**Hand-over after the customer visit: collaborative arm for food lines**

The customer supplies handling units to builders of baking and ready-meal packing lines, who fit them into their own machines. They want a six-axis collaborative robot arm that works beside the packers without a fence and is hosed down every shift. They expect to take 300 a year.

What they need:
- 10 kg payload, gripper included, centred up to 100 mm beyond the tool face. Reach 1,200 mm from shoulder to wrist.
- Joint speeds from the base outward: 130, 130, 180, 180, 250 and 250°/s. At least 320° of travel at every joint, as far as floor and machine allow. Repeatability 0.1 mm.
- No more than 65 kg, so that two fitters with a small hoist can place it.
- IP67, no paint that could chip into food, and food-grade grease.
- It must notice a push anywhere along the arm. Safety functions to Category 3, PL d.
- Operators teach it by leading the tool end, with buttons under that hand.

What it must fit:
- Floor plinths with four M12 bolts on a 186 mm square.
- Tools on the bolt circle of ISO 9409-1-63-4-M6.
- Our existing cabinet, which holds the servo amplifiers: 200 V, 1 kVA.
- Fourteen signal wires, a network line and two 4 mm air lines must reach the tool end. The lines have vacuum at 0.6 bar below ambient.

We also supply a gripper for flat food up to 2 kg.

The line builders' own fitters do the repairs. They want to change a faulty joint with hand tools and without cutting a cable.

The arm should cost us no more than $16,000 to make, without the cabinet. Our trade is machined and cast machinery parts. Tooling money for the whole arm is $80,000, and we have four fitters for assembly.

---

## What the stretched arm asks of its joints

The worst pose is level and straight. The load's centre is 700 + 500 + 170 + 100 = 1,470 mm from the shoulder, which gives 10 × 9.81 × 1.47 = 144 N m. The links add an estimated 235 N m, so the shoulder must hold about 380 N m.

With the forearm level and the tool square to it, the load is √(162² + 270²) = 315 mm from the roll axis, or 31 N m. The wrist adds about 12.

Washing matters as much as load. It rules out hoses on the outside, open gaps and paint.

## Links side by side, lines inside

| Choice | Alternative | Why it loses |
|---|---|---|
| Lower arm 189 mm to one side of the forearm | Both in one plane | Tubes of 52 mm radius, 177 mm from the elbow, touch at 2 × atan(52/177) = 33°. That leaves 294° of travel; 320° is asked |
| Lines through hollow joints | Hose pack outside | It traps food and snags on people |
| A torque sensor at each output | Reading motor current | About 30% of the torque is lost in the gear: 114 N m at the shoulder, or 83 N of unseen push at 1.37 m |
| Cast aluminium links | Lower arm milled from solid | A billet of 869 × 182 × 154 mm weighs 66 kg |
| Cast aluminium links | Welded stainless | The 700 mm tube alone is 3.7 kg at 2 mm wall, against 3.1 kg cast at 5 mm, and its seams need grinding flush |

Folded, forearm and lower arm pass with 66 mm between them. The wrist steps 162 mm to the other side, so the tool also passes clear of the forearm.

## One kind of drive in four sizes

Each joint is a hollow cartridge with a frameless motor, strain wave gear, crossed roller bearing, brake, two-channel encoder and torque sensor. The fitters build and run it on the bench before it goes into its housing. Continuous torque is the lower of the gear's rating and motor torque × ratio × 0.7.

| Axis | Gear | Motor, N m | Needs, N m | Gives, N m |
|---|---|---|---|---|
| Swivel | 32, 160:1 | 2.4 | acceleration only | 178 |
| Shoulder | 40, 160:1 | 3.5 | 380 | 382 |
| Elbow | 32, 100:1 | 2.4 | about 130 | 168 |
| Roll | 25, 100:1 | 0.7 | about 43 | 49 |
| Bend | 20, 100:1 | 0.7 | about 30 | 49 |
| Twist | 20, 100:1 | 0.7 | 10 with the load 100 mm off axis | 49 |

A size 32 gear at the shoulder would be rated 178 N m, less than half the need. The shoulder keeps the 85 mm motor and lengthens its stack from 23 to 32 mm, so everything behind the stator is common to three axes, but for the swivel's brake. That serves the cost aim.

The roll takes size 25 for its bore. Nine lines make a bundle 19.6 mm across, and the size 20 drive has a bore of 18; this one has 23. The three large drives have 27.

The shoulder's brake holds 5 × 161 = 805 N m at the output.

## Sensing a push through thin, deep spokes

The sensor is a steel disc with twelve spokes between rim and hub. Torque bends them across their thin side, and tilt across their deep side. The swivel's carries the whole arm's overturning moment. Its spokes are 2.7 × 11.2 mm at 40.5 mm radius.

- Gear peak, 484 N m: 996 N per spoke × 4 mm / 13.6 mm³ = 293 MPa.
- Tilt in an emergency stop, an estimated 580 N m: 169 MPa more.

Together they make 462 MPa. If a brake like the shoulder's let its full 5 × 161 = 805 N m through in that stop, it would be 656, and gear friction would add to that. The swivel's own brake has 2 N m and lets through 2 × 161 / 0.7 = 460 N m, friction included, which is less than the gear's peak. The shoulder still has 5 N m, which could let through 5 × 161 / 0.7 = 1,150 N m: 1,956 N on each of its spokes × 5.5 mm / 19.8 mm³ = 543 MPa, before any tilt. That also exceeds its gear's 841 N m peak. It needs 3 N m before release, which lets through 690 and holds 483. The sensors are 42CrMo4 at 34 HRC, which yields at about 900. Notches and fatigue at the spokes' roots are still to be worked out.

The next link sits on the sensor's hub, on an H7/h6 pilot with a diamond pin for clocking. Screws clamp it through a steel ring. On the swivel, twelve M6 at 12 kN and 0.15 friction hold 650 N m against the 484 peak. A full stop with a 5 N m brake could exceed that and make the joint slip. The swivel lifts nothing, so 2 N m is enough to hold it, and the longer stop is to be tested. The elbow has the same screws, and its 5 N m brake could let through 5 × 101 / 0.7 = 721 N m. It must get the 2 N m brake too before release, which holds 2 × 101 = 202 N m against about 130. The last three brakes could let through 1 × 101 / 0.7 = 144 N m, above their gears' 107 peak, and need 0.7 N m: it lets through 101 and holds 71. On bend and twist eight M4 at 5.2 kN hold only 106, so they must be tightened to 6 kN, which their class 12.9 allows, for 122.

## Castings that open toward the screws

Shoulder and elbow housings are balls cut off at 45°. One opening reaches the hub screws below, before the next drive goes in, and then the plugs behind that drive. The wrist is cut at 30°, which leaves its four lower hub screws hidden, so a key reaches them through four plugged holes in the far wall.

Stress does not set the walls. At the foot of the lower arm, 380 N m on a 116 mm tube with 5 mm wall gives 8 MPa. Walls of 5 mm, and 4.5 in the forearm, are for casting.

Eleven castings in permanent dies would overrun the tooling money at 300 a year. Sand patterns suit it, with milling only at seats and joint faces.

| Pieces | Material | Process |
|---|---|---|
| Base, three housings, lower arm, forearm | A356 | cored sand castings, milled, polished, nickel plated |
| Hub caps, forearm cover, wrist dome | A356 | sand cast, milled, plated |
| Shoulder and elbow domes | 304, 1.2 mm | spun |
| Neck sleeve, forearm cone, teaching housing | 6061-T6 | turned, plated |
| Stator carriers, end shields | 6061-T6 | turned |
| Torque sensors, rotor shafts | 42CrMo4 | turned, milled, hardened, ground |
| Guide tubes | 420 | turned, hardened, ground |
| Tool flange, gripper body, steady posts | 304 | turned |
| Floor plate, hatch, connector panel | 304 | laser cut |
| Wear rings; clamp rings | 316; C45 | laser cut |
| Coupler bracket | 5052-H32 | laser cut, bent |
| Gaskets | silicone | cut from sheet |
| Cable mouths | acetal | turned |

Gears, bearings, motors, brakes, encoders, seals and connectors are bought.

## Keeping water out and grease in

A V-lip face seal bridges the 2 mm gap at each joint and runs on a stainless wear ring. Thin sheet covers are drawn down metal to metal over O-rings; stiff cast covers and the connector panel sit on flat gaskets. Inside each drive, lip seals and NBR O-rings hold the H1 grease.

## Lines that twist

A guide tube turns with each output and keeps the harness off the fast rotor. In the forearm the bundle lies in a Z-fold with an estimated 465 mm free, so 180° of roll is about 390°/m. The bus lines near the boards have less, down to some 190 mm, or 940°/m. They are of a high-torsion grade, whose life at that twist is to be tested. So is that of the other lines, which have only some 290 mm at the elbow, or 620°/m.

## Tool end and gripper

Three buttons sit round the last link, where the guiding hand holds it. The gripper has one 50 mm bellows cup of about 65 N, against 20 N for 2 kg. The cup draws the food against six posts, which steady it. Vacuum handling asks for a factor of 2, so a 40 mm cup, rated 42 N, would let 2 kg be lifted at only 42 / (2 × 2) − 9.81 = 0.7 m/s². By area, 50 mm gives 42 × (50 / 40)² or about 65 N, and 65 / (2 × 2) − 9.81 = 6.4 m/s². The posts stand on a 70 mm circle, with 70 − 8 = 62 mm between their tips. On a 62 mm circle it would be 54, too near a lip that spreads when pressed. Small pieces may not cover the cup or reach the posts.

## Assembly and repair

The order runs from the base outward: neck sleeve, drive 1, shoulder housing, drive 2, lower arm, then the elbow with its forearm already attached, wrist, teaching housing and tool flange. The harness is drawn through at each stage. Then the covers close, and the gripper goes on last. Nine couplers behind the lower hub cap part the harness.

## Check against the brief

| Target | Verdict |
|---|---|
| 10 kg, centre 100 mm out | To be tested: an estimated 380 of 382 N m at the shoulder. There is almost no margin, so the controller sets the brake in long stops at full stretch |
| Reach 1,200 mm | Met: 700 + 500 |
| Speeds | Missed at full stretch with full load: 380 N m × 2.27 rad/s / 0.7 = 1.2 kW exceeds the 1 kVA supply, so the controller slows lifting there, to 1,000 × 0.7 / 380 = 1.84 rad/s or 105°/s at best. Does the customer accept that, or must the cabinet get a larger supply? Elsewhere to be tested |
| Travel 320° | Met: 360° at each joint, less what the floor takes from the shoulder and the arm's own links take in some poses. Software limits it; there are no hard stops |
| Repeatability 0.1 mm | To be tested |
| 65 kg | Met: 58.8 kg with gripper |
| IP67 | To be tested |
| No paint; food-grade grease | Paint met: plated, anodised or bare metal. Grease is H1 in the gears, and must be specified for the bearings. Screw recesses in the caps need brushing, and damaged plating exposes aluminium to cleaners. Can the customer brush them every shift, or must they be plugged? The plating is to be tried in their cleaners |
| Notices a push; Category 3, PL d | Missed for a push straight at an axis, as on the shoulder housing: it has no lever, so touch-sensitive covers are needed there. The rest is to be tested, and PL d and contact forces on packers worked out. Each joint has two separate sensing channels |
| Buttons under the guiding hand | Met: three, some 39 mm apart on the link it leads |
| Plinth and tool bolts | Met: 186 mm square, 63 mm circle |
| 200 V, 1 kVA cabinet | Met, with the speed limit above |
| Wires, network, air | Met: 17 poles for 14 wires, one network line and two 4 mm air lines; the gripper uses one air line for vacuum |
| Food up to 2 kg | Met when held still or lifted at up to 6.4 m/s²; faster and sideways moves to be tested, and small pieces too |
| Joint change with hand tools | To be tested. Lines end in plugs, but an outer joint means drawing the harness back, and some hub screws are reached only with the next drive out. Plugs of 15 and 19 mm cannot pass a 27 mm bore beside the other lines, so types with releasable contacts must be specified |
| $16,000; $80,000 tooling | Not costed; quotes must settle it. Sand patterns, shared drive parts and laser-cut plates serve both |
| 300 a year, four fitters | Not shown: that is 75 arms each, so assembly must be timed |

design.py (build123d, millimetres) builds the pieces and their assembly, and ends with product, the parts list, where each made piece names the folder of its shop programs. Part 1 of 4:

FILE: design.py
"""Six-axis collaborative arm for food handling: 10 kg payload, 1,200 mm reach, sealed for washdown."""

import math
from collections import defaultdict
from dataclasses import dataclass, replace

from build123d import *


# ---------------------------------------------------------------- axes
SHOULDER_HEIGHT, LOWER_ARM, FOREARM, WRIST_OFFSET, FLANGE_DROP = 275, 700, 500, 162, 170
SWIVEL, LEAN, OPENING, ROLL, TWIST = -16, 38, 56, 0, 25
BEND = OPENING - LEAN  # the tool hangs plumb

# ---------------------------------------------------------------- fits, threads, walls
REGISTER, PLAY, SLIP = 0.015, 0.04, 0.12  # on the diameter: pilots that centre a gear, an encoder or a link; other turned pilots; milled ones
BOND, CLOSE_BOND, TIGHT, LEAD_IN = 0.06, 0.02, 0.012, 0.5  # on the diameter: bonded seats, those that also centre, press fits; chamfers
PITCH = {2: 0.4, 3: 0.5, 4: 0.7, 5: 0.8, 6: 1, 8: 1.25}
CLEARANCE = {3: 3.4, 4: 4.5, 5: 5.5, 6: 6.6, 8: 9, 12: 14}
CAP_HEAD = {3: (5.5, 2.5), 4: (7, 3), 5: (8.5, 4), 6: (10, 5), 8: (13, 6)}  # ISO 4762: head, key
BUTTON_HEAD = {3: (5.7, 2), 4: (7.6, 2.5)}  # ISO 7380: head, key
SUNK = {3: (6.72, 6.9, 3.6), 4: (8.96, 9.2, 4.8)}  # ISO 10642: head, its seat and its hole
NUTS = {4: (7, 3.2, 0.7), 12: (14, 3, 1), 16: (19, 3, 1.5), 20: (24, 3, 1.5)}  # ISO 4032 M4, and thin lock nuts: flats, height, pitch
WALL, THIN_WALL, PAST = 5, 4.5, 3  # of the castings, of the forearm, and how far a room runs past its open ends
JOINT_GAP, SEAL_WIDTH, SEAL_STEP, WEAR_RING, WEAR_WIDTH, WEAR_PLAY = 2, 3.5, 2, 1, 4, 0.2
SEAL_STRETCH, SEAL_LIP = 3, 0.6  # per cent by which a face seal is stretched on its step, and how far its lip is bent back
MARK_D, MARK_DEPTH, MARK_LENGTH = 3, 0.5, 8  # a flute on each side of a seal: in line, the axis is at zero
GASKET_SHEET, GASKET = 1.5, 1.2  # 40 Shore A, as cut and as squeezed
COVER_SCREW, COVER_THREAD = 4, 8.2


@dataclass(frozen=True)
class Motor:
    """The motor end of a drive. z runs toward the output, from the seat in the casting."""
    tag: str
    od: float
    stack: float
    winding: float
    gap_d: float
    bore: float
    cup: float
    floor: float
    front_z: float
    front: tuple
    rear: tuple
    seal: tuple
    tube_seal: tuple
    tube_bore: float
    shaft_bore: float
    nose_d: float
    nose_pcd: float
    brake: tuple
    brake_pcd: float
    post_pcd: float
    ring_seat: float
    socket_r: float
    board_d: float
    mouth_d: float
    plug_r: float
    torque: float
    brake_torque: float

    spring_z = property(lambda m: m.front_z + m.front[2])
    seal_z = property(lambda m: m.spring_z + SPRING + 1)
    stack_z = property(lambda m: m.floor - 1.5 - m.winding)
    cup_z = property(lambda m: m.stack_z - m.stack - m.winding - 3.5)
    brake_z = property(lambda m: m.cup_z - SHIELD)
    rear_z = property(lambda m: m.brake_z + LOW_SPIGOT)
    reader_z = property(lambda m: m.brake_z - m.brake[2])
    fast_z = property(lambda m: m.reader_z - 0.5 - ENCODER_RING)
    slow_z = property(lambda m: m.fast_z - RING_GAP - ENCODER_RING)
    board_z = property(lambda m: m.reader_z - POST)
    tail_z = property(lambda m: m.board_z + 1)
    shield_pcd = property(lambda m: (m.od + m.cup) / 2)
    tube = property(lambda m: m.tube_seal[0])
    tail = property(lambda m: (m.tube, m.tube + 7, 4))
    flats = property(lambda m: m.ring_seat + 0.2)
    channel_r = property(lambda m: m.socket_r - 0.3)
    notch_r = property(lambda m: m.socket_r + SOCKET_OFFSET - SOCKET_BODY[1] / 2 - 0.5)
    board_hole = property(lambda m: m.mouth_d + 0.4)


@dataclass(frozen=True)
class Gear:
    """The output end of a drive: hat-type strain wave set, crossed roller bearing and torque sensor"""
    size: int
    motor: Motor
    pitch_d: float
    od: float
    pcd: float
    screw: int
    flange: float
    bearing: float
    spline_d: float
    spline_pcd: float
    spline: float
    disc: float
    slot: float
    spoke: float
    root: float
    hub_pcd: float
    hub_screw: int
    hub_count: int
    hub_pitch: float
    web: float
    lengths: tuple  # of the screws into casting, inner ring, hub and outer ring
    grease_at: float = 0  # degrees round the hub to the first grease port

    brim_bore = property(lambda g: g.spline_d + 2.5)
    ring_z = property(lambda g: g.flange + BRIM + g.bearing)
    spline_z = property(lambda g: g.ring_z + 1)
    sensor_z = property(lambda g: g.spline_z + g.spline)
    spoke_z = property(lambda g: g.sensor_z + SENSOR_RELIEF)
    disc_z = property(lambda g: g.sensor_z + g.disc)
    out_z = property(lambda g: g.disc_z + g.screw + 1 + PILOT)
    tube_z = property(lambda g: g.out_z - LEAD_GROOVE[1] - 1)
    relief_z = property(lambda g: (g.spoke_z + g.tube_z) / 2)
    nose_z = property(lambda g: g.sensor_z - 9)
    thread = property(lambda g: g.lengths[0] - g.ring_z + 2 * PITCH[g.screw])
    hub_thread = property(lambda g: g.lengths[2] - CLAMP_RING - g.web + 2 * PITCH[g.hub_screw])
    hub = property(lambda g: g.hub_pcd + 2 * g.hub_screw)
    way = property(lambda g: g.hub_pcd - 2 * g.hub_screw)
    slot_r = property(lambda g: (g.hub + 1 + g.slot) / 2)
    throat = property(lambda g: g.pcd - 3 * g.screw)
    ledge = property(lambda g: 3 * g.screw + 3)
    brim_ring = property(lambda g: gear_ring(g.spline_d + 4))
    spline_ring = property(lambda g: gear_ring(2 * g.slot_r + g.slot + 1))
    nose_ring = property(lambda g: bore_ring(g.motor.tube_seal[1], FINE_CORD))
    tube_ring = property(lambda g: ORing(g.motor.tube + THIN_CORD, THIN_CORD))


SHIELD, SPIGOT, LOW_SPIGOT, SPRING, POST, PILOT, BOARD, BRIM, GEAR_SCREWS = 8, 2, 1.5, 1.5, 15, 3, 1.6, 5, 12
RIM, GENERATOR_WEB, SMALL_THREAD, CLAMP_RING, SEAT_PILOT = 2, 5.5, 9, 3, 6
SOCKET_HOLE, SOCKET_LENGTH, SOCKET_OFFSET, SOCKET_BODY = 6, 46, 2.5, (10, 8, 1)  # of a motor connector
LEAD_CHANNEL, STEM_BORE = (6, 3.5), 4  # width and depth of the room for a stator's leads in its end shield, and their way into the connector
ENCODER_RING, RING_GAP, SET_SCREW, SET_AT, SET_GROOVE = 3.6, 0.7, (2, 4), (225, 315), (2, 0.15)  # the screws' tips bear in a groove of the tube
TUBE_THREAD = (2, 0.75)  # by how much a guide tube's thread is larger than the tube, and its pitch
GREASE_PLUG, GREASE_THREAD, GREASE_WAY = (3, 4), 5.5, 3.4  # a grease port's plug, its thread's depth, and the way to it through the link
SNAP_RING, SNAP_GROOVE = (2, 0.9), (1, 0.5)  # wall and thickness; width and depth
SPOKES, GAUGED, GRID, SENSOR_RELIEF, POTTING, POTTING_LIP = 12, 4, 1, 0.8, 2, 0.3
LEAD_GROOVE, LEAD_AT, LEAD_SLEEVE = (3, 6), 270, 4  # width and depth for the lead of the gauges, its place round the hub, and its sleeve's length
HUB_DOWEL, DOWEL_AT, DOWEL_HOLE, DIAMOND = (5, 10), 90, 5.05, (0.7, 0.44)  # it clocks a link on its sensor, in a reamed hole
LINK_DOWEL = (4, 8)  # it clocks the cone on the forearm, and the tool flange on the teaching housing
EARTH_AT, LUG, BARRELS = 120, 0.8, {3: (8, 1.2), 4: (12, 2)}  # an end shield's earth screw; a lug's thickness, its length and its barrel's radius
PLUG_AT = {"bus in": 225, "bus out": 270, "gauges": 0, "buttons": 135}  # degrees round a sensor board
HEADER_AT = (0, -26)  # where the pins on a board's back enter the reader's socket
LARGE = Motor("85", od=85, stack=23, winding=5.5, gap_d=63, bore=51, cup=98, floor=2, front_z=6, front=(50, 65, 7), rear=(40, 52, 7),
              seal=(50, 58, 4), tube_seal=(30, 37, 4), tube_bore=27, shaft_bore=32, nose_d=72, nose_pcd=43, brake=(38, 84, 18),
              brake_pcd=74, post_pcd=74, ring_seat=36, socket_r=38, board_d=92, mouth_d=33, plug_r=37, torque=2.4, brake_torque=5)
SMALL = Motor("60", od=60, stack=14, winding=4.5, gap_d=43, bore=33, cup=72, floor=-6, front_z=-6, front=(35, 47, 7), rear=(25, 37, 7),
              seal=(35, 42, 4), tube_seal=(20, 25, 3), tube_bore=18, shaft_bore=21, nose_d=47, nose_pcd=29.5, brake=(24, 60, 14),
              brake_pcd=51, post_pcd=54, ring_seat=23, socket_r=26, board_d=68, mouth_d=29, plug_r=29, torque=0.7, brake_torque=1)
LONG = replace(LARGE, stack=32, torque=3.5)  # the shoulder's: everything behind its stator is the large motor's
WIDE = replace(SMALL, tag="60 wide", front=(40, 52, 7), rear=(30, 42, 7), seal=(40, 47, 4), tube_seal=(25, 30, 3), tube_bore=23, shaft_bore=26,
               nose_d=56, nose_pcd=34.5, brake=(29, 60, 14), ring_seat=28)  # the forearm's: the small motor round a bore for nine lines
GEAR_40 = Gear(40, LONG, pitch_d=102, od=170, pcd=158, screw=6, flange=6, bearing=29, spline_d=135, spline_pcd=122, spline=17, disc=14,
               slot=11, spoke=3, root=2.2, hub_pcd=70, hub_screw=8, hub_count=12, hub_pitch=30, web=13, lengths=(50, 40, 30, 16))
GEAR_32 = Gear(32, LARGE, pitch_d=82, od=142, pcd=132, screw=5, flange=4, bearing=23, spline_d=110, spline_pcd=100, spline=14, disc=12,
               slot=8, spoke=2.7, root=1.7, hub_pcd=60, hub_screw=6, hub_count=12, hub_pitch=30, web=10, lengths=(40, 35, 25, 16))
GEAR_25 = Gear(25, WIDE, pitch_d=64, od=110, pcd=102, screw=4, flange=3, bearing=18.5, spline_d=86, spline_pcd=77, spline=9, disc=10.5,
               slot=7, spoke=1.5, root=1.7, hub_pcd=42, hub_screw=5, hub_count=8, hub_pitch=45, web=7, lengths=(35, 25, 20, 12))
GEAR_20 = Gear(20, SMALL, pitch_d=51, od=90, pcd=84, screw=3, flange=3, bearing=16.5, spline_d=70, spline_pcd=62, spline=7.5, disc=8,
               slot=5.5, spoke=1.5, root=1.4, hub_pcd=34, hub_screw=4, hub_count=8, hub_pitch=32, web=6, lengths=(30, 20, 16, 12), grease_at=112)


def frame(x, z, tilt):
    """A place in a link's middle plane, its z tilted toward +x."""
    return Pos(x, 0, z) * Rot(0, tilt, 0)


@dataclass(frozen=True, eq=False)
class Joint:
    """Where two links meet: the drive's seat in the housing that holds it, and the same place in the link that it turns."""
    gear: Gear
    radius: float
    depth: float  # of the seat under the housing's end face
    in_housing: Location
    in_link: Location
    room: float = 0  # to which both links are bored out round the drive, where weight counts most
    mark: float = 0  # degrees round the seal to the zero marks

    mouth = property(lambda j: j.depth + JOINT_GAP)


@dataclass(frozen=True, eq=False)
class Opening:
    """A ball cut off on a slant, for a dome or a cap."""
    ball: float
    centre: Location
    height: float
    angles: tuple
    width: float = 12  # of its rim
    inset: float = 6  # of its screws
    seat: float = 5  # of their heads, above a cast cover's joint face

    at = property(lambda o: o.centre * Pos(0, 0, o.height))
    radius = property(lambda o: round(math.sqrt(o.ball ** 2 - o.height ** 2), 1))
    screw_r = property(lambda o: round(o.radius - o.inset))
    spots = property(lambda o: [polar(o.screw_r, a) for a in o.angles])


@dataclass(frozen=True)
class ORing:
    """An O-ring as it lies in its groove"""
    mean: float
    cord: float

    name = property(lambda o: f"O-ring {int(o.mean - o.cord)}")
    width = property(lambda o: O_GROOVES[o.cord][0])
    depth = property(lambda o: O_GROOVES[o.cord][1])


@dataclass(frozen=True)
class Clip:
    """A cushioned P-clip: its screw stands at the origin, and the lines run along y through its loop"""
    d: int
    wall: float = 2.3
    width: float = 12
    tabs: float = 1.6
    screw: int = 4

    reach = property(lambda c: (c.d + CAP_HEAD[c.screw][0] + 1) / 2 + c.wall)
    height = property(lambda c: c.d / 2 + c.wall)
    loop = property(lambda c: Pos(c.reach, 0, c.height) * Rot(-90, 0, 0))


@dataclass(frozen=True)
class Coupler:
    """A bulkhead socket with its plug mated: its thread, its body, and how far socket and plug reach from the bulkhead"""
    name: str
    what: str
    thread: int = 16
    d: float = 15
    socket: float = 30
    plug: float = 48
    grams: float = 40


FINE_CORD, THIN_CORD, THICK_CORD = 1, 1.5, 2.5
O_GROOVES = {FINE_CORD: (1.3, 0.75), THIN_CORD: (2, 1.15), THICK_CORD: (3.2, 1.9)}  # width, depth


def gear_ring(inside):
    """The ring in a face groove of a gear set."""
    return ORing(inside + O_GROOVES[FINE_CORD][0], FINE_CORD)


def bore_ring(bore, cord):
    """The ring on a spigot that seals in this bore."""
    return ORing(bore - 2 * O_GROOVES[cord][1] + cord, cord)


# ---------------------------------------------------------------- links, each in its own frame, folded
SEAT_1, SEAT_2, SEAT_3, SEAT_4, SEAT_5, SEAT_6 = 116, -68, -77, -138, 53, -55
CLOCKING = -30  # of drive 1 in the base, so that the harness leaves between the plugs of its board
AXIS_1 = Joint(GEAR_32, 93, 48, frame(0, SEAT_1, 0) * Rot(0, 0, CLOCKING), frame(0, SEAT_1 - SHOULDER_HEIGHT, 0))
AXIS_2 = Joint(GEAR_40, 91, 36, frame(SEAT_2, 0, -90), frame(SEAT_2, 0, -90))
AXIS_3 = Joint(GEAR_32, 78, 32, frame(SEAT_3, 0, -90), frame(SEAT_3, LOWER_ARM, -90))
AXIS_4 = Joint(GEAR_25, 65, 28, frame(0, SEAT_4, 0), frame(0, SEAT_4, 0), mark=15)
AXIS_5 = Joint(GEAR_20, 60, 10, frame(SEAT_5, -FOREARM, 90), frame(SEAT_5 - WRIST_OFFSET, 0, 90), room=106)
AXIS_6 = Joint(GEAR_20, 65, 18, frame(0, SEAT_6, 180), frame(0, SEAT_6, 180), room=114, mark=180)
SIX, FOUR = (30, 90, 150, 210, 270, 330), (45, 135, 225, 315)
SHOULDER_RIM = Opening(111, frame(0, 0, 45), 33, SIX, width=14, inset=5)
ELBOW_RIM = Opening(100, frame(17, 17, 45), -3, SIX, width=14, inset=5)  # centred on the middle plane
WRIST_RIM = Opening(80, frame(0, 35, 30), 8, (40, 125, 235, 320))
LOWER_CAP = Opening(81, frame(-219, 0, -103), 24, FOUR)
UPPER_CAP = Opening(68, frame(-204, LOWER_ARM, -77), 29, FOUR, seat=3)
FOREARM_CAP = Opening(54, frame(-13, -FOREARM, -104), 24, FOUR, seat=3)
RIM_DEPTH, BOSS_D, BOSS_LENGTH = 12, 12, 14
SCALLOP, CAP_REACH = 10, 7  # the room for a cap screw's head, and how far the screw reaches past the cap
ARM_X, ARM_RADII = -189, (58, 51)
FOREARM_TOP, FOREARM_RADII = -177, (37, 52)
LID_AT, LID_LENGTH, LID_FLOOR = frame(-34, -267, -90), 94, 3
LID_SCREWS, LID_WINDOW, LID_GASKET = [(x, y) for x in (-33, 33) for y in (-23, 23)], (80, 32, 10), (60, 72)
CONE_SPIGOT, CONE_PCD, CONE_BORE, CONE_ROOM, CONE_GRIP, CONE_THREAD, FOREARM_THROAT = (94, 7), 82, 72.5, 92, 12, 9.5, 75
ACCESS_AT, ACCESS_SEAT, ACCESS_PLUG = frame(64, 0, 90), 7.5, (6, 5)  # a key reaches the wrist's lower hub screws through four plugged holes
DOME_SHEET, DOME_BRIM, DOME_SLOPE = 1.2, 15, 78
DOME_PORT = 16
SHOULDER_DOME, ELBOW_DOME = (68, 112), (60, 110)  # radii of knuckle and crown
WRIST_DOME = [(0, -79, 79, 79.5), (20, -78, 71, 77), (40, -75, 60, 72), (60, -71, 45, 63), (78, -63, 26, 49), (90, -51, 7, 32), (96, -38, -6, 17)]
WRIST_ROOM = [(-3, -74, 74, 75), (20, -73, 66, 72.5), (40, -70, 55, 67), (58, -67, 41, 59), (74, -60, 24, 47), (85, -49, 6, 31), (90, -36, -8, 16)]
LAMP_AT, RESUME_AT = frame(-22, WRIST_DOME[-1][0] - 1.5, 0), frame(45.5, 57, 48)
BUTTON_THREAD, BUTTON_SEAT, LAMP_SEAT = 16, 24, 50  # M16 x 1

FOOT, FOOT_CORNER, FOOT_HEIGHT, BASE_TOP, BASE_DRAFT = 224, 146, 20, 108, 1.5
ANCHORS, ANCHOR_SEAT = 186, 26  # square of the four M12 bolts
BASE_ROOM, BASE_MOUTH, BASE_BOSS, BASE_SEAT = 196, 172, 156, 14
FLOOR_D, FLOOR_PCD, FLOOR_RECESS, PLATE, LINER = 200, 190, 4.5, 2, (164, 0.5)
LIFT_SPOTS, LIFT_Z, LIFT_SEAT, LIFT_THREAD = [(98.5, -22), (98.5, 22)], 103, 10, (5, 9.5)  # two screws close the threads of the shipping bracket
SLEEVE_PCD, SLEEVE_FLANGE, SLEEVE_BORE = 166, 6, 175
PANEL, PANEL_WINDOW, PANEL_SHEET, PANEL_BOSS = (140, 74, 12), (116, 54, 10), 3, (148, 96)
PANEL_AT = Location(Plane((0, 118, 52), x_dir=(-1, 0, 0), z_dir=(0, 1, 0)))
PANEL_SCREWS = [(-63, -28), (14, -32), (63, -28), (63, 28), (14, 32), (-63, 28)]
PANEL_SMALL_SCREWS = [(-56, -32), (56, 32)]
MAIN_AT, MAIN_FLANGE, MAIN_WINDOW = (-24, 0), (66, 60, 4), (48, 38, 3)
MAIN_SCREWS = [(MAIN_AT[0] + x, y) for x, y in ((-29, -26), (29, -26), (29, 26), (-29, 26))]
PANEL_SOCKETS = {"Signal socket": ((23, 12), 16), "Network socket": ((47, 10), 12), "User socket": ((25, -14), 20)}  # fine threads
PANEL_AIR = [(49, -6), (49, -19)]
HATCH = (98, 60, 16)
HATCH_WINDOW, HATCH_GROOVE = (76, 38, 16), (84, 46, 20)
HATCH_AT = Location(Plane((108.5, 0, 42), x_dir=(0, 1, 0), z_dir=(1, 0, 0)))
HATCH_SCREWS = [(-41, -21), (41, -21), (41, 21), (-41, 21)]
RATING_PLATE, RATING_Z = (52, 48, 3), 46
AXIS_PLATE, AXIS_PLATE_Z = (26, 18, 0.5), 181  # degrees round the shoulder's neck, height and thickness; its lower edge

TEACH_RADIUS, TEACH_BORE, BUTTON_Z, BUTTON_ANGLES, SOCKET_ANGLES, SOCKET_SEAT = 61, 82, -131, (-128, -90, -52), (180, 0), 18
FLANGE_D, FLANGE_PROUD, FLANGE_BODY, FLANGE_PLATE, FLANGE_SPIGOT, FLANGE_PCD = 80, 6, 100, 6, 6, 91
TOOL_PCD, TOOL_THREAD, PIN_R, PIN_D, PIN_DEPTH, TOOL_RECESS = 63, 8, 34, 6, 6, (40, 2.5)
FLANGE_POCKET, FLANGE_HOLLOW, TOOL_AIR, AIR_PLUG = (52, 7), (74, 5.5), [(0, 0), (0, -12)], (5, 4)
TEACH_END = FLANGE_PROUD + FLANGE_PLATE - FLANGE_DROP
GRIPPER_D, GRIPPER_PLATE, STEM_D, STEM_END, CUP_HEIGHT, CUP_THREAD, AIR_WAY = 88, 10, 22, 38, 26, (10, 9), 5
CUP_STROKE = 4  # the bellows seals first, then draws the work up against the posts
STEADY_PCD, STEADY_D, STEADY_HEAD, STEADY_SINK = 70, 10, 7.5, 4.5
PORT_SEAL = (1, 0.85)  # free and squeezed

# ---------------------------------------------------------------- what holds the harness
HARNESS_SCREW, CEILING, CEILING_R = 4, SEAT_1 - GEAR_32.ledge, GEAR_32.pcd / 2
POWER_CLIP, SIGNAL_CLIP, FOREARM_CLIP = Clip(16), Clip(13), Clip(19)
GAUGE_CLIP, KEY_CLIP, CLIP_SPACER = Clip(2, 1, 6, 0.8, 3), Clip(3, 1, 6, 0.8, 3), (6, 12)
CLIP_POSTS = {GAUGE_CLIP: (300, -1), KEY_CLIP: (180, 1)}  # degrees round a board to the screw that carries it, and which way round that is from the plug
BUS_CLIP, BUS_SPACER = Clip(4, 1, 6, 0.8, 3), (6, 4)  # it keeps the bus line's twist from its plug
BUS_LOOPS = {AXIS_1: (22, 120), AXIS_2: (22, 120), AXIS_3: (12, 150), AXIS_5: (12, 120)}  # straight run and degrees of bend beyond that clip
BASE_CLIPS = {POWER_CLIP: (30, 15), SIGNAL_CLIP: (150, 165)}  # degrees round the base's ceiling to the screw, and the way from there to the loop
BASE_EARTHS, WRIST_EARTHS = {"in": (83, 100), "to panel": (97, 110), "out": (60, -5)}, {"in": (270, 0), "out": (90, 0)}  # likewise, and the way to the lug's barrel
WRIST_EARTH_R, LOWER_EARTH, UPPER_EARTH, TEACH_EARTH = 50, (-56, 0), (-46, 0), (-8, 32)
LID_CLIP, LID_EARTHS = (-18, 21.5), {"in": (20, -21.5), "out": (-14, -21.5)}  # studs beside the forearm's window, under the cover's gasket
PANEL_STUD, STUD_LENGTH = (8, 0), 8
BULKHEAD_SHEET, BULKHEAD_LEG, BULKHEAD_FOOT, BULKHEAD_SCREW, BULKHEAD_HOLE, COUPLER_THREAD = 3, (48, 64), 22, 15, 5, 9
BULKHEAD_AT = AXIS_2.in_link * frame(BULKHEAD_SCREW, GEAR_40.out_z + GEAR_40.web, -90)  # behind the lower hub cap: x stands off the web, and z points down the arm
BULKHEAD_SHELF = [(44, 0), (44, 22), (15, 22), (15, 48), (6, 48), (6, 64), (58, 64), (118, 18), (118, 0)]  # one half; the bundle passes through its notch
HEAVY_COUPLER = Coupler("Power coupler M15", "circular bulkhead socket and plug M15, 4 + 5 poles, 630 V, 15 A, quick lock, with cable clamps", 20, 19, 32, grams=60)
POWER_COUPLER = Coupler("Power coupler M12", "circular bulkhead socket and plug M12, M-coded, 6 poles, 630 V, 8 A, with cable clamps")
USER_COUPLER = Coupler("User coupler", "circular bulkhead socket and plug M12, 17 poles, 30 V, 1.5 A, with cable clamps")
NETWORK_COUPLER = Coupler("Network coupler", "circular bulkhead socket and plug M12, X-coded, 8 poles, screened, with cable clamps")
BUS_COUPLER = Coupler("Bus coupler", "circular bulkhead socket and plug M12, A-coded, 8 poles, 30 V, 2 A, screened, with cable clamps")
AIR_COUPLER = Coupler("Air coupler", "push-in bulkhead union for 4 mm tube, 10 bar", 12, 10, 9, 23, 12)
COUPLERS = {"motor 3": (HEAVY_COUPLER, 63, 39), "motor 4": (POWER_COUPLER, 65, 12), "motor 5": (POWER_COUPLER, 65, -14), "motor 6": (POWER_COUPLER, 63, -40),
            "network": (NETWORK_COUPLER, 86, 25), "user": (USER_COUPLER, 87, -1), "bus": (BUS_COUPLER, 86, -27),
            "vacuum": (AIR_COUPLER, 106, 12), "air": (AIR_COUPLER, 106, -14)}

SHOULDER_SEAL, ELBOW_SEAL, HATCH_SEAL, SLEEVE_SEAL = ORing(192.5, THICK_CORD), ORing(180.5, THICK_CORD), ORing(71.5, THICK_CORD), ORing(178, THIN_CORD)
FLOOR_SEAL = ELBOW_SEAL
CONE_SEAL, FLANGE_SEAL = bore_ring(CONE_SPIGOT[0], THIN_CORD), bore_ring(TEACH_BORE, THIN_CORD)


# ---------------------------------------------------------------- features that many pieces share
def polar(radius, angle):
    return radius * math.cos(math.radians(angle)), radius * math.sin(math.radians(angle))


def circle_of(pcd, count, start=None):
    """A bolt circle; without a start, it straddles the x axis."""
    return [polar(pcd / 2, (180 / count if start is None else start) + 360 * k / count) for k in range(count)]


def shield_spots(m):
    return circle_of(m.shield_pcd, 4)


def brake_spots(m):
    return circle_of(m.brake_pcd, 3, 0)


def post_spots(m):
    return circle_of(m.post_pcd, 3)


def nose_spots(m):
    return circle_of(m.nose_pcd, 4)


def gear_spots(g):
    return circle_of(g.pcd, GEAR_SCREWS)


def tie_spots(g):
    return circle_of(g.pcd - 2.5, 3)


def spline_spots(g):
    return circle_of(g.spline_pcd, GEAR_SCREWS)


def hub_spots(g):
    """Two rows, with the dowel and the lead's groove between them."""
    row = g.hub_count // 2
    return [polar(g.hub_pcd / 2, side + g.hub_pitch * (k - (row - 1) / 2)) for side in (0, 180) for k in range(row)]


def dowel_spot(g):
    return polar(g.hub_pcd / 2, DOWEL_AT)


def grease_spots(g):
    """Grease goes in at one port and comes out at the other; key and nozzle reach them through the link's web."""
    return circle_of(g.hub_pcd, 2, g.grease_at)


def earth_spot(m):
    return polar(m.shield_pcd / 2, EARTH_AT)


ANCHOR_SPOTS = circle_of(ANCHORS * math.sqrt(2), 4)
FLOOR_SPOTS, SLEEVE_SPOTS, CONE_SPOTS = circle_of(FLOOR_PCD, 8), circle_of(SLEEVE_PCD, 6), circle_of(CONE_PCD, 6, 0)
FLANGE_SPOTS, TOOL_SPOTS, PIN_SPOTS = circle_of(FLANGE_PCD, 8), circle_of(TOOL_PCD, 4), circle_of(2 * PIN_R, 2, 0)
CONE_DOWEL, FLANGE_DOWEL, DOWEL_SOCKET = (0, 41.5), (FLANGE_PCD / 2, 0), 3  # where the pins stand
STEADY_SPOTS = [polar(STEADY_PCD / 2, a) for a in (22, 90, 158, 202, 270, 338)]
CEILING_SPOTS = [polar(CEILING_R, angle) for angle, _ in (*BASE_CLIPS.values(), *BASE_EARTHS.values())]
WRIST_EARTH_SPOTS = [polar(WRIST_EARTH_R, angle) for angle, _ in WRIST_EARTHS.values()]
BULKHEAD_SPOTS = [(0, side * (BULKHEAD_LEG[1] - 7)) for side in (-1, 1)]
ACCESS_SPOTS = [(x, y) for x, y in hub_spots(AXIS_5.gear) if x > 0]


def half_section(profile):
    """A closed (r, z) outline. A third number rounds that corner, or chamfers it if negative."""
    with BuildSketch() as sketch:
        with BuildLine():
            Polyline([corner[:2] for corner in profile], close=True)
        make_face()
        for r, z, size in (corner for corner in profile if len(corner) == 3):
            (fillet if size > 0 else chamfer)(sketch.vertices().sort_by_distance((r, z, 0))[0], abs(size))
    return sketch.face()


def turned(profile, at=Location()):
    with BuildPart() as part:
        revolve(Plane.XZ * half_section(profile), Axis.Z)
    return at * part.solid()


def ring(bore, outside, z0, z1, at=Location()):
    return turned([(bore / 2, z0), (outside / 2, z0), (outside / 2, z1), (bore / 2, z1)], at)


def ball(radius, at):
    with BuildPart() as part:
        Sphere(radius)
    return at * part.solid()


def capsule(radius, profile, at):
    """A half ball that runs on along z through the (r, z) profile."""
    with BuildPart() as part:
        with BuildSketch(Plane.XZ) as sketch:
            with BuildLine():
                Polyline((radius, 0), *[corner[:2] for corner in profile], (0, profile[-1][1]), (0, -radius))
                CenterArc((0, 0), radius, -90, 90)
            make_face()
            for r, z, size in (corner for corner in profile if len(corner) == 3):
                fillet(sketch.vertices().sort_by_distance((r, z, 0))[0], size)
        revolve(axis=Axis.Z)
    return at * part.solid()


def blend(first, second, radius):
    """Two bodies joined, with a fillet where they meet."""
    with BuildPart() as part:
        add(first)
        add(second)
        fillet([e for e in part.edges() if e.length > 0.01 and all(b.shell().distance_to(e @ 0.5) < 0.01 for b in (first, second))], radius)
    return part.solid()


def slab(size, z0, z1, at=Location()):
    """A rounded rectangle (length, width, corner) between two heights."""
    with BuildPart() as part:
        with BuildSketch(Plane.XY.offset(z0)):
            RectangleRounded(*size)
        extrude(amount=z1 - z0)
    return at * part.solid()


def grown(size, by):
    return size[0] + 2 * by, size[1] + 2 * by, size[2] + by


def cut(shape):
    add(shape, mode=Mode.SUBTRACT)


def down(z):
    """The frame of a face at z that looks toward -z."""
    return Pos(0, 0, z) * Rot(180, 0, 0)


def drill(at, spots, d, depth):
    with Locations([at * Pos(x, y) for x, y in spots]):
        Cylinder(d / 2, depth, align=(Align.CENTER, Align.CENTER, Align.MAX), mode=Mode.SUBTRACT)


def tap(at, spots, d, depth):
    """Blind threads, drilled two pitches deeper."""
    core, floor = (d - PITCH[d]) / 2, depth + 2 * PITCH[d]
    hole = turned([(0, 0), (d / 2, 0), (d / 2, -depth), (core, -depth), (core, -floor), (0, -floor)])
    cut([at * Pos(x, y) * hole for x, y in spots])


def ream(at, spots, d, depth):
    """Blind holes for pins, drilled a little deeper."""
    drill(at, spots, d, depth)
    drill(at, spots, d - 0.2, depth + 1)


def countersink(at, spots, depth, d=3):
    head, r = (size / 2 for size in SUNK[d][1:])
    hole = turned([(0, 0), (head, 0), (r, r - head), (r, -depth), (0, -depth)])
    cut([at * Pos(x, y) * hole for x, y in spots])


def tap_far_side(at, spots, thickness):
    """Holes through a ledge, threaded for screws that come from behind it."""
    drill(at, spots, CLEARANCE[HARNESS_SCREW], thickness - SMALL_THREAD)
    drill(at, spots, HARNESS_SCREW, thickness)


def face_groove(at, seal):
    cut(ring(seal.mean - seal.width, seal.mean + seal.width, -seal.depth, 0, at))


def mark_spot(j):
    return polar(j.radius + MARK_D / 2 - MARK_DEPTH, j.mark)


def housing_mark(j, at=Location()):
    drill(at * Pos(0, 0, j.depth), [mark_spot(j)], MARK_D, SEAL_STEP + MARK_LENGTH)


def link_mark(j, at=Location()):
    drill(at * Pos(mark_spot(j)) * down(j.mouth), [(0, 0)], MARK_D, WEAR_RING + MARK_LENGTH)


def wear_seat(j):
    """Diameter of the step that centres a wear ring."""
    return 2 * (j.radius - WEAR_WIDTH) - WEAR_PLAY


def pocket_steps(j):
    """(diameter, floor) of the stepped pocket with which a link covers the drive's bearing, sensor and hub."""
    g = j.gear
    steps = [(j.room or g.od + 2, g.ring_z + g.screw + 2), (g.spline_d + 9, g.out_z - PILOT), (g.hub, g.out_z)]
    return [step for step in steps if step[1] > j.mouth]


def pocket_profile(j, steps):
    corners, z = [], j.mouth
    for d, floor in steps:
        corners += [(d / 2, z, -LEAD_IN) if d == j.gear.hub else (d / 2, z), (d / 2, floor)]
        z = floor
    return corners + [(j.gear.way / 2, z), (j.gear.way / 2, z + j.gear.web)]


def web_face(g):
    """Diameter of the spot face under a link's clamp ring."""
    return g.hub + 1


def output_boss(j):
    """The metal round that pocket."""
    g, steps = j.gear, pocket_steps(j)
    foot = (steps[0][1] if len(steps) == 3 else j.mouth) + WALL + 2
    r, top = steps[-2][0] / 2 + WALL + 1, g.out_z + g.web
    return turned([(0, j.mouth - 9), (j.radius + 9, j.mouth - 9), (j.radius + 9, foot), (r, foot), (r, top, 3), (0, top)], j.in_link)


def output_pocket(j):
    g = j.gear
    cut(turned([(0, j.mouth - 1), (pocket_steps(j)[0][0] / 2, j.mouth - 1), *pocket_profile(j, pocket_steps(j))[1:], (0, g.out_z + g.web)], j.in_link))
    drill(j.in_link * down(g.out_z), hub_spots(g), CLEARANCE[g.hub_screw], g.web)
    drill(j.in_link * Pos(0, 0, g.out_z + g.web), [dowel_spot(g)], DOWEL_HOLE, g.web)
    drill(j.in_link * Pos(0, 0, g.out_z + g.web), grease_spots(g), GREASE_WAY, g.web)
    link_mark(j, j.in_link)
    cut(ring(wear_seat(j), 2 * j.radius + 6, j.mouth - 1, j.mouth + WEAR_RING, j.in_link))


def seat_ledge(j):
    """The ring of metal on which a drive is screwed down."""
    g = j.gear
    return turned([(g.throat / 2, -g.ledge, 3), (j.radius + 30, -g.ledge), (j.radius + 30, j.depth + 9), (g.throat / 2, j.depth + 9)], j.in_housing)


def drive_seat(j, depth=None):
    g, depth = j.gear, depth or (SEAT_PILOT if j.room else j.depth)
    if j.room:
        cut(ring(0, j.room, depth, j.depth, j.in_housing))
    cut(turned([(0, 0), (g.od / 2, 0), (g.od / 2, depth - LEAD_IN), (g.od / 2 + LEAD_IN, depth), (0, depth)], j.in_housing))
    tap(j.in_housing, gear_spots(g), g.screw, g.thread)


def seal_step(j):
    housing_mark(j, j.in_housing)
    cut(ring(2 * (j.radius - SEAL_WIDTH), 2 * j.radius + 6, j.depth - SEAL_STEP, j.depth + 1, j.in_housing))


def rim_ledge(o):
    return turned([(o.radius - o.width, -RIM_DEPTH, 3), (o.radius + 20, -RIM_DEPTH), (o.radius + 20, 9), (o.radius - o.width, 9)], o.at)


def cap_bosses(o):
    boss = turned([(0, -BOSS_LENGTH), (BOSS_D / 2, -BOSS_LENGTH, 4), (BOSS_D / 2, 9), (0, 9)])
    web = slab((14, BOSS_D - 3, 2), 2 - BOSS_LENGTH, 8, Pos(7, 0))
    return [o.at * Rot(0, 0, a) * Pos(o.screw_r, 0) * shape for a in o.angles for shape in (boss, web)]


def cut_off(o, stock=0):
    split(bisect_by=Plane(o.at).offset(stock), keep=Keep.BOTTOM)


# ---------------------------------------------------------------- castings: a skin, the room in it, and what is machined
def base_skin(stock=0):
    with BuildPart() as skin:
        add(turned([(0, -stock), (FOOT_CORNER + stock / 25, -stock), (FOOT_CORNER - 2, 50, 90), (106, BASE_TOP - 2, 14), (0, BASE_TOP - 2)]))
        with BuildSketch(Plane.XY.offset(-stock)):
            side = FOOT + 2 * stock * math.tan(math.radians(BASE_DRAFT))
            Rectangle(side, side)
        extrude(amount=BASE_TOP + stock, taper=BASE_DRAFT, mode=Mode.INTERSECT)
        with BuildSketch(Plane.XY.offset(FOOT_HEIGHT + 1.6)):  # bolt pockets
            with GridLocations(ANCHORS + 50, ANCHORS + 50, 2, 2):
                RectangleRounded(80, 80, 15)
        extrude(amount=BASE_TOP, taper=-BASE_DRAFT, mode=Mode.SUBTRACT)
        with BuildSketch(Plane.XY.offset(-stock)):  # boss of the connector panel
            with Locations((0, PANEL_AT.position.Y - 20)):
                Rectangle(PANEL_BOSS[0], 50)
        extrude(amount=PANEL_BOSS[1] + stock, taper=BASE_DRAFT)
        add(turned([(0, BASE_TOP - 4), (AXIS_1.radius + 1.2, BASE_TOP - 4), (AXIS_1.radius + 1, BASE_TOP + stock), (0, BASE_TOP + stock)]))
    return skin.solid()


def base_room():
    g = AXIS_1.gear
    ceiling, sill = SEAT_1 - g.ledge, FLOOR_RECESS + 12
    return turned([(0, 0), (BASE_MOUTH / 2, 0), (BASE_MOUTH / 2, sill, 3), (BASE_ROOM / 2, sill, 5), (BASE_ROOM / 2, ceiling, 12),
                   (g.throat / 2, ceiling, 3), (g.throat / 2, SEAT_1), (0, SEAT_1)])


def make_base():
    with BuildPart() as base:
        add(base_skin())
        split(bisect_by=Plane(PANEL_AT), keep=Keep.BOTTOM)
        add(turned([(0, BASE_TOP), ((BASE_BOSS - SLIP) / 2, BASE_TOP), ((BASE_BOSS - SLIP) / 2, SEAT_1 + BASE_SEAT, -LEAD_IN), (0, SEAT_1 + BASE_SEAT)]))
        cut(base_room())
        drive_seat(AXIS_1, BASE_SEAT)
        tap_far_side(Pos(0, 0, SEAT_1), CEILING_SPOTS, SEAT_1 - CEILING)
        tap(Pos(0, 0, BASE_TOP), SLEEVE_SPOTS, COVER_SCREW, COVER_THREAD)
        drill(down(0), [(0, 0)], FLOOR_D + 1, FLOOR_RECESS)
        tap(down(FLOOR_RECESS), FLOOR_SPOTS, COVER_SCREW, COVER_THREAD)
        face_groove(down(FLOOR_RECESS), FLOOR_SEAL)
        drill(Pos(0, 0, BASE_TOP), LIFT_SPOTS, LIFT_SEAT, BASE_TOP - LIFT_Z)
        tap(Pos(0, 0, LIFT_Z), LIFT_SPOTS, *LIFT_THREAD)
        drill(Pos(0, 0, FOOT_HEIGHT + 2), ANCHOR_SPOTS, ANCHOR_SEAT, 2)
        drill(down(0), ANCHOR_SPOTS, CLEARANCE[12], FOOT_HEIGHT)
        cut(slab(PANEL_WINDOW, -45, 1, PANEL_AT))
        tap(PANEL_AT, PANEL_SCREWS, COVER_SCREW, COVER_THREAD)
        tap(PANEL_AT, PANEL_SMALL_SCREWS, 3, COVER_THREAD)
        cut(slab((HATCH[0] + 1, HATCH[1] + 1, HATCH[2]), 0, 5, HATCH_AT))
        cut(slab(HATCH_WINDOW, -22, 1, HATCH_AT))
        tap(HATCH_AT, HATCH_SCREWS, COVER_SCREW, COVER_THREAD)
        with BuildSketch(Plane(HATCH_AT)):
            RectangleRounded(*grown(HATCH_GROOVE, HATCH_SEAL.width / 2))
            RectangleRounded(*grown(HATCH_GROOVE, -HATCH_SEAL.width / 2), mode=Mode.SUBTRACT)
        extrude(amount=-HATCH_SEAL.depth, mode=Mode.SUBTRACT)
    return base.part


def shoulder_skin(stock=0, wall=0):
    neck = ring(0, 2 * (AXIS_1.radius - wall), AXIS_1.mouth - stock, SHOULDER_HEIGHT - SEAT_1, AXIS_1.in_link)
    barrel = ring(0, 2 * (AXIS_2.radius - wall), SEAT_2, AXIS_2.depth + stock, AXIS_2.in_housing)
    with BuildPart() as skin:
        add(blend(blend(neck, ball(SHOULDER_RIM.ball - wall, Location()), 40 + wall), barrel, 10 + wall))
        cut_off(SHOULDER_RIM, stock)
        cut(ring(0, 2 * AXIS_1.radius - 30, 0, AXIS_1.mouth - stock, AXIS_1.in_link))
        cut(ring(0, 2 * AXIS_2.radius - 30, AXIS_2.depth + stock, 60, AXIS_2.in_housing))
    return skin.solid()


def elbow_skin(stock=0, wall=0):
    barrel = ring(0, 2 * (AXIS_3.radius - wall), SEAT_3 - 30, AXIS_3.depth + stock, AXIS_3.in_housing)
    neck = ring(0, 2 * (AXIS_4.radius - wall), AXIS_4.mouth - stock, -SEAT_4, AXIS_4.in_link)
    with BuildPart() as skin:
        add(blend(blend(barrel, ball(ELBOW_RIM.ball - wall, ELBOW_RIM.centre * Rot(0, -135, 0)), 25 + wall), neck, 18 + wall))
        cut_off(ELBOW_RIM, stock)
    return skin.solid()


def wrist_skin(stock=0, wall=0):
    barrel = ring(0, 2 * (AXIS_6.radius - wall), SEAT_6 - 35, AXIS_6.depth + stock, AXIS_6.in_housing)
    neck = ring(0, 2 * (AXIS_5.radius - wall), AXIS_5.mouth - stock, WRIST_OFFSET - SEAT_5, AXIS_5.in_link)
    with BuildPart() as skin:
        add(blend(blend(barrel, ball(WRIST_RIM.ball - wall, Pos(WRIST_RIM.centre.position)), 40 + wall), neck, 11 + wall))
        cut_off(WRIST_RIM, stock)
    return skin.solid()


def housing_room(skin, carried_by, holds, rim):
    with BuildPart() as room:
        add(skin(PAST, WALL))
        cut(output_boss(carried_by))
        cut(seat_ledge(holds))
        cut(rim_ledge(rim))
    return room.solids().sort_by(SortBy.VOLUME)[-1]


def housing(skin, carried_by, holds, rim):
    """Shoulder, elbow and wrist: screwed on one drive's sensor, they hold another drive under a dome."""
    with BuildPart() as part:
        add(skin())
        cut(housing_room(skin, carried_by, holds, rim))
        output_pocket(carried_by)
        drive_seat(holds)
        seal_step(holds)
        tap(rim.at, rim.spots, COVER_SCREW, COVER_THREAD)
    return part.part


SHOULDER = (shoulder_skin, AXIS_1, AXIS_2, SHOULDER_RIM)
ELBOW = (elbow_skin, AXIS_4, AXIS_3, ELBOW_RIM)
WRIST = (wrist_skin, AXIS_5, AXIS_6, WRIST_RIM)


def make_shoulder_housing():
    with BuildPart() as part:
        add(housing(*SHOULDER))
        face_groove(SHOULDER_RIM.at, SHOULDER_SEAL)
    return part.part


def make_elbow_housing():
    with BuildPart() as part:
        add(housing(*ELBOW))
        face_groove(ELBOW_RIM.at, ELBOW_SEAL)
    return part.part


def make_wrist_housing():
    with BuildPart() as part:
        add(housing(*WRIST))
        drill(ACCESS_AT * Pos(0, 0, 4), ACCESS_SPOTS, ACCESS_SEAT, 4)
        drill(ACCESS_AT, ACCESS_SPOTS, ACCESS_PLUG[0], WALL + 2)
        tap_far_side(AXIS_6.in_housing * Pos(0, 0, SEAT_PILOT), WRIST_EARTH_SPOTS, SEAT_PILOT + GEAR_20.ledge)
    return part.part


def hub(o, collar, swell, end, wall, turn=0):
    """A hub along x, from its half ball to the face at x = end; it swells to the collar between the two x of swell."""
    x, r = o.centre.position.X, o.ball - wall
    profile = [(r, end - x)] if wall else [(r, swell[0] - x, 24), (collar, swell[1] - x, 24), (collar, end - x)]
    return capsule(r, profile, Pos(o.centre.position) * Rot(0, 90, turn))


def lower_arm_skin(stock=0, wall=0):
    lower = hub(LOWER_CAP, AXIS_2.radius, (-151, -131), SEAT_2 - AXIS_2.mouth + stock, wall)
    upper = hub(UPPER_CAP, AXIS_3.radius, (-157, -139), SEAT_3 - AXIS_3.mouth + stock, wall, 180)
    tube = turned([(0, 0), (ARM_RADII[0] - wall, 0), (ARM_RADII[1] - wall, LOWER_ARM), (0, LOWER_ARM)], Pos(ARM_X, 0, 0))
    with BuildPart() as skin:
        add(blend(blend(upper, tube, 13 + wall), lower, 16 + wall))
        cut_off(LOWER_CAP, stock)
        cut_off(UPPER_CAP, stock)
    return skin.solid()


def lower_arm_room():
    with BuildPart() as room:
        add(lower_arm_skin(PAST, WALL))
        for j, o in ((AXIS_2, LOWER_CAP), (AXIS_3, UPPER_CAP)):
            cut(output_boss(j))
            cut(cap_bosses(o))
    return room.solids().sort_by(SortBy.VOLUME)[-1]


def make_lower_arm():
    with BuildPart() as arm:
        add(lower_arm_skin())
        cut(lower_arm_room())
        for j, o in ((AXIS_2, LOWER_CAP), (AXIS_3, UPPER_CAP)):
            output_pocket(j)
            tap(o.at, o.spots, COVER_SCREW, COVER_THREAD)
        for j, spots in ((AXIS_2, [LOWER_EARTH, *BULKHEAD_SPOTS]), (AXIS_3, [UPPER_EARTH])):
            drill(j.in_link * down(j.gear.out_z - PILOT), spots, HARNESS_SCREW, j.gear.web + PILOT)
    return arm.part


def forearm_skin(stock=0, wall=0):
    end = hub(FOREARM_CAP, AXIS_5.radius, (32, 46), SEAT_5 + AXIS_5.depth + stock, wall)
    low, high = (r - wall for r in FOREARM_RADII)
    high += stock * (high - low) / (FOREARM + FOREARM_TOP)
    tube = turned([(0, -FOREARM), (low, -FOREARM), (high, FOREARM_TOP + stock), (0, FOREARM_TOP + stock)])
    with BuildPart() as skin:
        add(blend(end, tube, 12 + wall))
        cut_off(FOREARM_CAP, stock)
    return skin.solid()


def forearm_room():
    throat, ledge = FOREARM_THROAT / 2, FOREARM_TOP - CONE_SPIGOT[1] - 14
    with BuildPart() as room:
        add(forearm_skin(PAST, THIN_WALL))
        cut(seat_ledge(AXIS_5))
        cut(turned([(throat, ledge), (throat + 20, ledge - 20), (throat + 20, FOREARM_TOP + 9), (throat, FOREARM_TOP + 9)]))
        cut(cap_bosses(FOREARM_CAP))
        cut(slab((LID_LENGTH + 2 * THIN_WALL, 110, 1), -THIN_WALL, 30, LID_AT))
        cut([slab((BOSS_D, 36, 5), -RIM_DEPTH, 0, LID_AT * Pos(x, y + math.copysign(12, y))) for x, y in LID_SCREWS])
    return room.solids().sort_by(SortBy.VOLUME)[-1]


def make_forearm():
    r, floor = CONE_SPIGOT[0] / 2, FOREARM_TOP - CONE_SPIGOT[1]
    with BuildPart() as arm:
        add(forearm_skin())
        cut(forearm_room())
        drive_seat(AXIS_5)
        seal_step(AXIS_5)
        cut(turned([(0, floor), (r, floor), (r, FOREARM_TOP - LEAD_IN), (r + LEAD_IN, FOREARM_TOP), (0, FOREARM_TOP)]))
        tap(Pos(0, 0, floor), CONE_SPOTS, COVER_SCREW, CONE_THREAD)
        ream(Pos(0, 0, floor), [CONE_DOWEL], LINK_DOWEL[0], PIN_DEPTH)
        tap(FOREARM_CAP.at, FOREARM_CAP.spots, COVER_SCREW, COVER_THREAD)
        cut(slab((LID_LENGTH, 110, 1), 0, 30, LID_AT))
        cut(slab(LID_WINDOW, -6, 0, LID_AT))
        tap(LID_AT, LID_SCREWS, COVER_SCREW, COVER_THREAD)
        countersink(LID_AT, [LID_CLIP, *LID_EARTHS.values()], THIN_WALL, HARNESS_SCREW)
    return arm.part


# ---------------------------------------------------------------- domes, caps, plates and gaskets
def scallop_bosses(o, height):
    boss = turned([(0, -4), (SCALLOP / 2 + 5.5, -4), (SCALLOP / 2 + 5.5 - height / 50, height), (0, height)])
    return [Rot(0, 0, a) * Pos(o.screw_r, 0) * boss for a in o.angles]


def scallops(o, width, floor, draft=0):
    with BuildPart() as scallop:
        with BuildSketch(Plane.XY.offset(floor)):
            with Locations((o.screw_r + 10, 0)):
                SlotCenterToCenter(20, width)
        extrude(amount=70, taper=-draft)
    return [Rot(0, 0, a) * scallop.solid() for a in o.angles]


def cap_skin(o, stock=0, wall=0):
    with BuildPart() as skin:
        add(ball(o.ball - wall, Pos(0, 0, -o.height - GASKET)))
        split(bisect_by=Plane.XY.offset(-stock))
    return skin.solid()

def cap_room(o):
    with BuildPart() as room:
        add(cap_skin(o, PAST, WALL))
        cut(scallop_bosses(o, o.ball))
    return room.solid()


def hub_cap(o):
    with BuildPart() as cap:
        add(cap_skin(o))
        cut(cap_room(o))
        cut(scallops(o, SCALLOP, o.seat))
        drill(down(0), o.spots, CLEARANCE[COVER_SCREW], o.seat)
    return cap.part


def make_lower_hub_cap():
    return hub_cap(LOWER_CAP)


def make_upper_hub_cap():
    return hub_cap(UPPER_CAP)


def make_forearm_cap():
    return hub_cap(FOREARM_CAP)


def lid_skin(stock=0):
    """A slice of the forearm's taper."""
    tube = turned([(0, -FOREARM), (FOREARM_RADII[0], -FOREARM), (FOREARM_RADII[1], FOREARM_TOP), (0, FOREARM_TOP)], (LID_AT * Pos(0, 0, GASKET)).inverse())
    with BuildPart() as skin:
        with BuildSketch(Plane.XY.offset(-stock)):
            Rectangle(LID_LENGTH - 2, 110)
        extrude(amount=25, taper=BASE_DRAFT)
        add(tube, mode=Mode.INTERSECT)
    return skin.solid()


def make_forearm_cover():
    with BuildPart() as cover:
        add(lid_skin())
        with BuildSketch(Plane.XY.offset(LID_FLOOR)):
            with Locations([(x, y + math.copysign(10, y)) for x, y in LID_SCREWS]):
                SlotCenterToCenter(20, SCALLOP, rotation=90)
        extrude(amount=20, mode=Mode.SUBTRACT)
        drill(down(0), LID_SCREWS, CLEARANCE[COVER_SCREW], LID_FLOOR)
    return cover.part


def make_forearm_cover_gasket():
    x, (low, high) = LID_LENGTH / 2 - 0.3, (width / 2 for width in LID_GASKET)
    with BuildPart() as gasket:
        with BuildSketch():
            Polygon((-x, -low), (x, -high), (x, high), (-x, low), align=None)
            RectangleRounded(*LID_WINDOW, mode=Mode.SUBTRACT)
            with Locations(LID_SCREWS):
                Circle(CLEARANCE[COVER_SCREW] / 2, mode=Mode.SUBTRACT)
        extrude(amount=GASKET_SHEET)
    return gasket.part


def egg(rows):
    """A loft through ellipses: height, x from, x to, half width."""
    with BuildPart() as part:
        for z, x0, x1, half in rows:
            with BuildSketch(Plane.XY.offset(z)):
                with Locations(((x0 + x1) / 2, 0)):
                    Ellipse(half, (x1 - x0) / 2, rotation=90)
        loft()
    return part.solid()


def wrist_dome_room():
    with BuildPart() as room:
        add(egg(WRIST_ROOM))
        cut(scallop_bosses(WRIST_RIM, 90))
    return room.solid()


def wrist_dome_skin(rows=WRIST_DOME):
    with BuildPart() as skin:
        add(egg(rows))
        cut(scallops(WRIST_RIM, SCALLOP + 0.5, WRIST_RIM.seat + 1.5, 1))
    return skin.solid()


def make_wrist_dome():
    with BuildPart() as dome:
        add(wrist_dome_skin())
        cut(wrist_dome_room())
        drill(down(WRIST_RIM.seat), WRIST_RIM.spots, SCALLOP, 2)
        drill(down(0), WRIST_RIM.spots, CLEARANCE[COVER_SCREW], WRIST_RIM.seat)
        drill(LAMP_AT * Pos(0, 0, 2), [(0, 0)], LAMP_SEAT, 2)
        drill(LAMP_AT, [(0, 0)], BUTTON_THREAD, 10)
        drill(RESUME_AT * Pos(0, 0, 5), [(0, 0)], BUTTON_SEAT, 5)
        drill(RESUME_AT, [(0, 0)], BUTTON_THREAD, 10)
    return dome.part


def dome_line(o, radii, lift):
    """The meridian of a spun dome from crown to brim, lift above its inside."""
    knuckle, crown = radii
    foot, (back, sink) = o.radius - DOME_BRIM, polar(knuckle, 90 - DOME_SLOPE)
    small = Vector(foot - back, -sink)
    big = Vector(0, -sink - math.sqrt((crown - knuckle) ** 2 - small.X ** 2))
    bend = 3 * DOME_SHEET
    root = Vector(small.X + math.sqrt((knuckle + bend) ** 2 - (bend + sink) ** 2), bend)
    first, second = big + (small - big).normalized() * (crown + lift), small + (root - small).normalized() * (knuckle + lift)
    with BuildLine() as line:
        RadiusArc(big + (0, crown + lift), first, crown + lift)
        RadiusArc(first, second, knuckle + lift)
        RadiusArc(second, (root.X, lift), lift - bend)
        Line((root.X, lift), (o.radius, lift))
    return line.wire()


def spun_dome(o, radii):
    inside, outside = dome_line(o, radii, 0), dome_line(o, radii, DOME_SHEET)
    with BuildPart() as dome:
        with BuildSketch(Plane.XZ):
            with BuildLine():
                add([inside, outside])
                Line(inside @ 0, outside @ 0)
                Line(inside @ 1, outside @ 1)
            make_face()
        revolve(axis=Axis.Z)
        drill(down(0), o.spots, CLEARANCE[COVER_SCREW], DOME_SHEET)
    return dome.part


def make_shoulder_dome():
    return spun_dome(SHOULDER_RIM, SHOULDER_DOME)


def make_elbow_dome():
    with BuildPart() as dome:
        add(spun_dome(ELBOW_RIM, ELBOW_DOME))
        drill(down(0), [(0, 0)], DOME_PORT, ELBOW_RIM.ball)
    return dome.part


def make_rim_gasket(o):
    with BuildPart() as gasket:
        with BuildSketch():
            Circle(o.radius - 0.3)
            if o is WRIST_RIM:
                Circle(o.radius - o.width, mode=Mode.SUBTRACT)
            else:
                Circle(o.radius - o.inset, mode=Mode.SUBTRACT)
                with Locations(o.spots):
                    Circle(BOSS_D / 2 - 1)
            with Locations(o.spots):
                Circle(CLEARANCE[COVER_SCREW] / 2, mode=Mode.SUBTRACT)
        extrude(amount=GASKET_SHEET)
    return gasket.part


def make_floor_plate():
    with BuildPart() as plate:
        add(ring(0, FLOOR_D, 0, PLATE))
        drill(down(0), FLOOR_SPOTS, CLEARANCE[COVER_SCREW], PLATE)
    return plate.part


def make_floor_liner():  # should the harness sag, it slides on this film
    with BuildPart() as liner:
        add(ring(0, LINER[0], 0, LINER[1]))
    return liner.part


def bulkhead_shelf():
    with BuildSketch(mode=Mode.PRIVATE) as shelf:
        Polygon(*BULKHEAD_SHELF[::-1], align=None)
        mirror(about=Plane.XZ)
        fillet(shelf.vertices().filter_by(lambda corner: corner.X > 2 * BULKHEAD_SHEET + 1), 4)
        for coupler, x, y in COUPLERS.values():
            with Locations((x, y)):
                Circle(coupler.thread / 2 + 0.25, mode=Mode.SUBTRACT)
    return shelf.sketch


def make_coupler_bracket():
    sheet, (inner, outer) = BULKHEAD_SHEET, BULKHEAD_LEG
    with BuildPart() as bracket:
        extrude(bulkhead_shelf(), amount=sheet)
        for y in (outer, -inner):  # two feet, bent round one thickness
            with BuildSketch(Plane.XZ.offset(-y)):
                with BuildLine():
                    RadiusArc((2 * sheet, 0), (0, 2 * sheet), 2 * sheet)
                    Polyline((0, 2 * sheet), (0, BULKHEAD_FOOT), (sheet, BULKHEAD_FOOT), (sheet, 2 * sheet))
                    RadiusArc((sheet, 2 * sheet), (2 * sheet, sheet), -sheet)
                    Line((2 * sheet, sheet), (2 * sheet, 0))
                make_face()
            extrude(amount=outer - inner)
        drill(frame(sheet, BULKHEAD_SCREW, 90), BULKHEAD_SPOTS, BULKHEAD_HOLE, sheet)
    return bracket.part


def square_plate(size, thickness, screws=(), window=None):
    with BuildPart() as plate:
        with BuildSketch():
            RectangleRounded(*size)
            if window:
                RectangleRounded(*window, mode=Mode.SUBTRACT)
            for spot in screws:
                with Locations(spot):
                    Circle(CLEARANCE[COVER_SCREW] / 2, mode=Mode.SUBTRACT)
        extrude(amount=thickness)
    return plate.part


def make_side_hatch():
    return square_plate(HATCH, PANEL_SHEET, HATCH_SCREWS)


def make_panel_gasket():
    with BuildPart() as gasket:
        add(square_plate(PANEL, GASKET_SHEET, PANEL_SCREWS, PANEL_WINDOW))
        drill(Pos(0, 0, GASKET_SHEET), PANEL_SMALL_SCREWS, CLEARANCE[3], GASKET_SHEET)
    return gasket.part


def make_main_connector_gasket():
    with BuildPart() as gasket:
        add(square_plate(MAIN_FLANGE, GASKET_SHEET, window=MAIN_WINDOW))
        drill(Pos(-MAIN_AT[0], 0, GASKET_SHEET), MAIN_SCREWS, CLEARANCE[3], GASKET_SHEET)
    return gasket.part


def make_rating_plate():
    return square_plate(RATING_PLATE, WEAR_RING)


def make_axis_plate():
    angle, height, sheet = AXIS_PLATE
    with BuildPart() as plate:
        with BuildSketch(Plane.XZ):
            with Locations((AXIS_1.radius, 0)):
                Rectangle(sheet, height, align=Align.MIN)
        revolve(axis=Axis.Z, revolution_arc=angle)
    return plate.part


def make_connector_panel():
    face = Pos(0, 0, PANEL_SHEET)
    with BuildPart() as panel:
        add(square_plate(PANEL, PANEL_SHEET, PANEL_SCREWS))
        cut(slab(MAIN_WINDOW, 0, PANEL_SHEET, Pos(MAIN_AT)))
        drill(face, PANEL_SMALL_SCREWS, CLEARANCE[3], PANEL_SHEET)
        drill(face, MAIN_SCREWS, 3, PANEL_SHEET)
        drill(face, PANEL_AIR, 8, PANEL_SHEET)
        for spot, thread in PANEL_SOCKETS.values():
            drill(face, [spot], thread, PANEL_SHEET)
    return panel.part


def make_wear_ring(j):
    with BuildPart() as wear:
        add(ring(2 * (j.radius - WEAR_WIDTH), 2 * j.radius, 0, WEAR_RING))
    return wear.part


# ---------------------------------------------------------------- turned pieces of the links
def stepped_rim(j):
    """The end of a turned housing, from the outside in, with the step for the face seal."""
    return [(j.radius, j.depth - SEAL_STEP), (j.radius - SEAL_WIDTH, j.depth - SEAL_STEP), (j.radius - SEAL_WIDTH, j.depth, -0.3)]


def sleeve_profile():
    foot = BASE_TOP - SEAT_1
    return [(BASE_BOSS / 2, foot, -LEAD_IN), (AXIS_1.radius, foot, -LEAD_IN), *stepped_rim(AXIS_1), (SLEEVE_BORE / 2, AXIS_1.depth),
            (SLEEVE_BORE / 2, foot + SLEEVE_FLANGE), (BASE_BOSS / 2, foot + SLEEVE_FLANGE)]
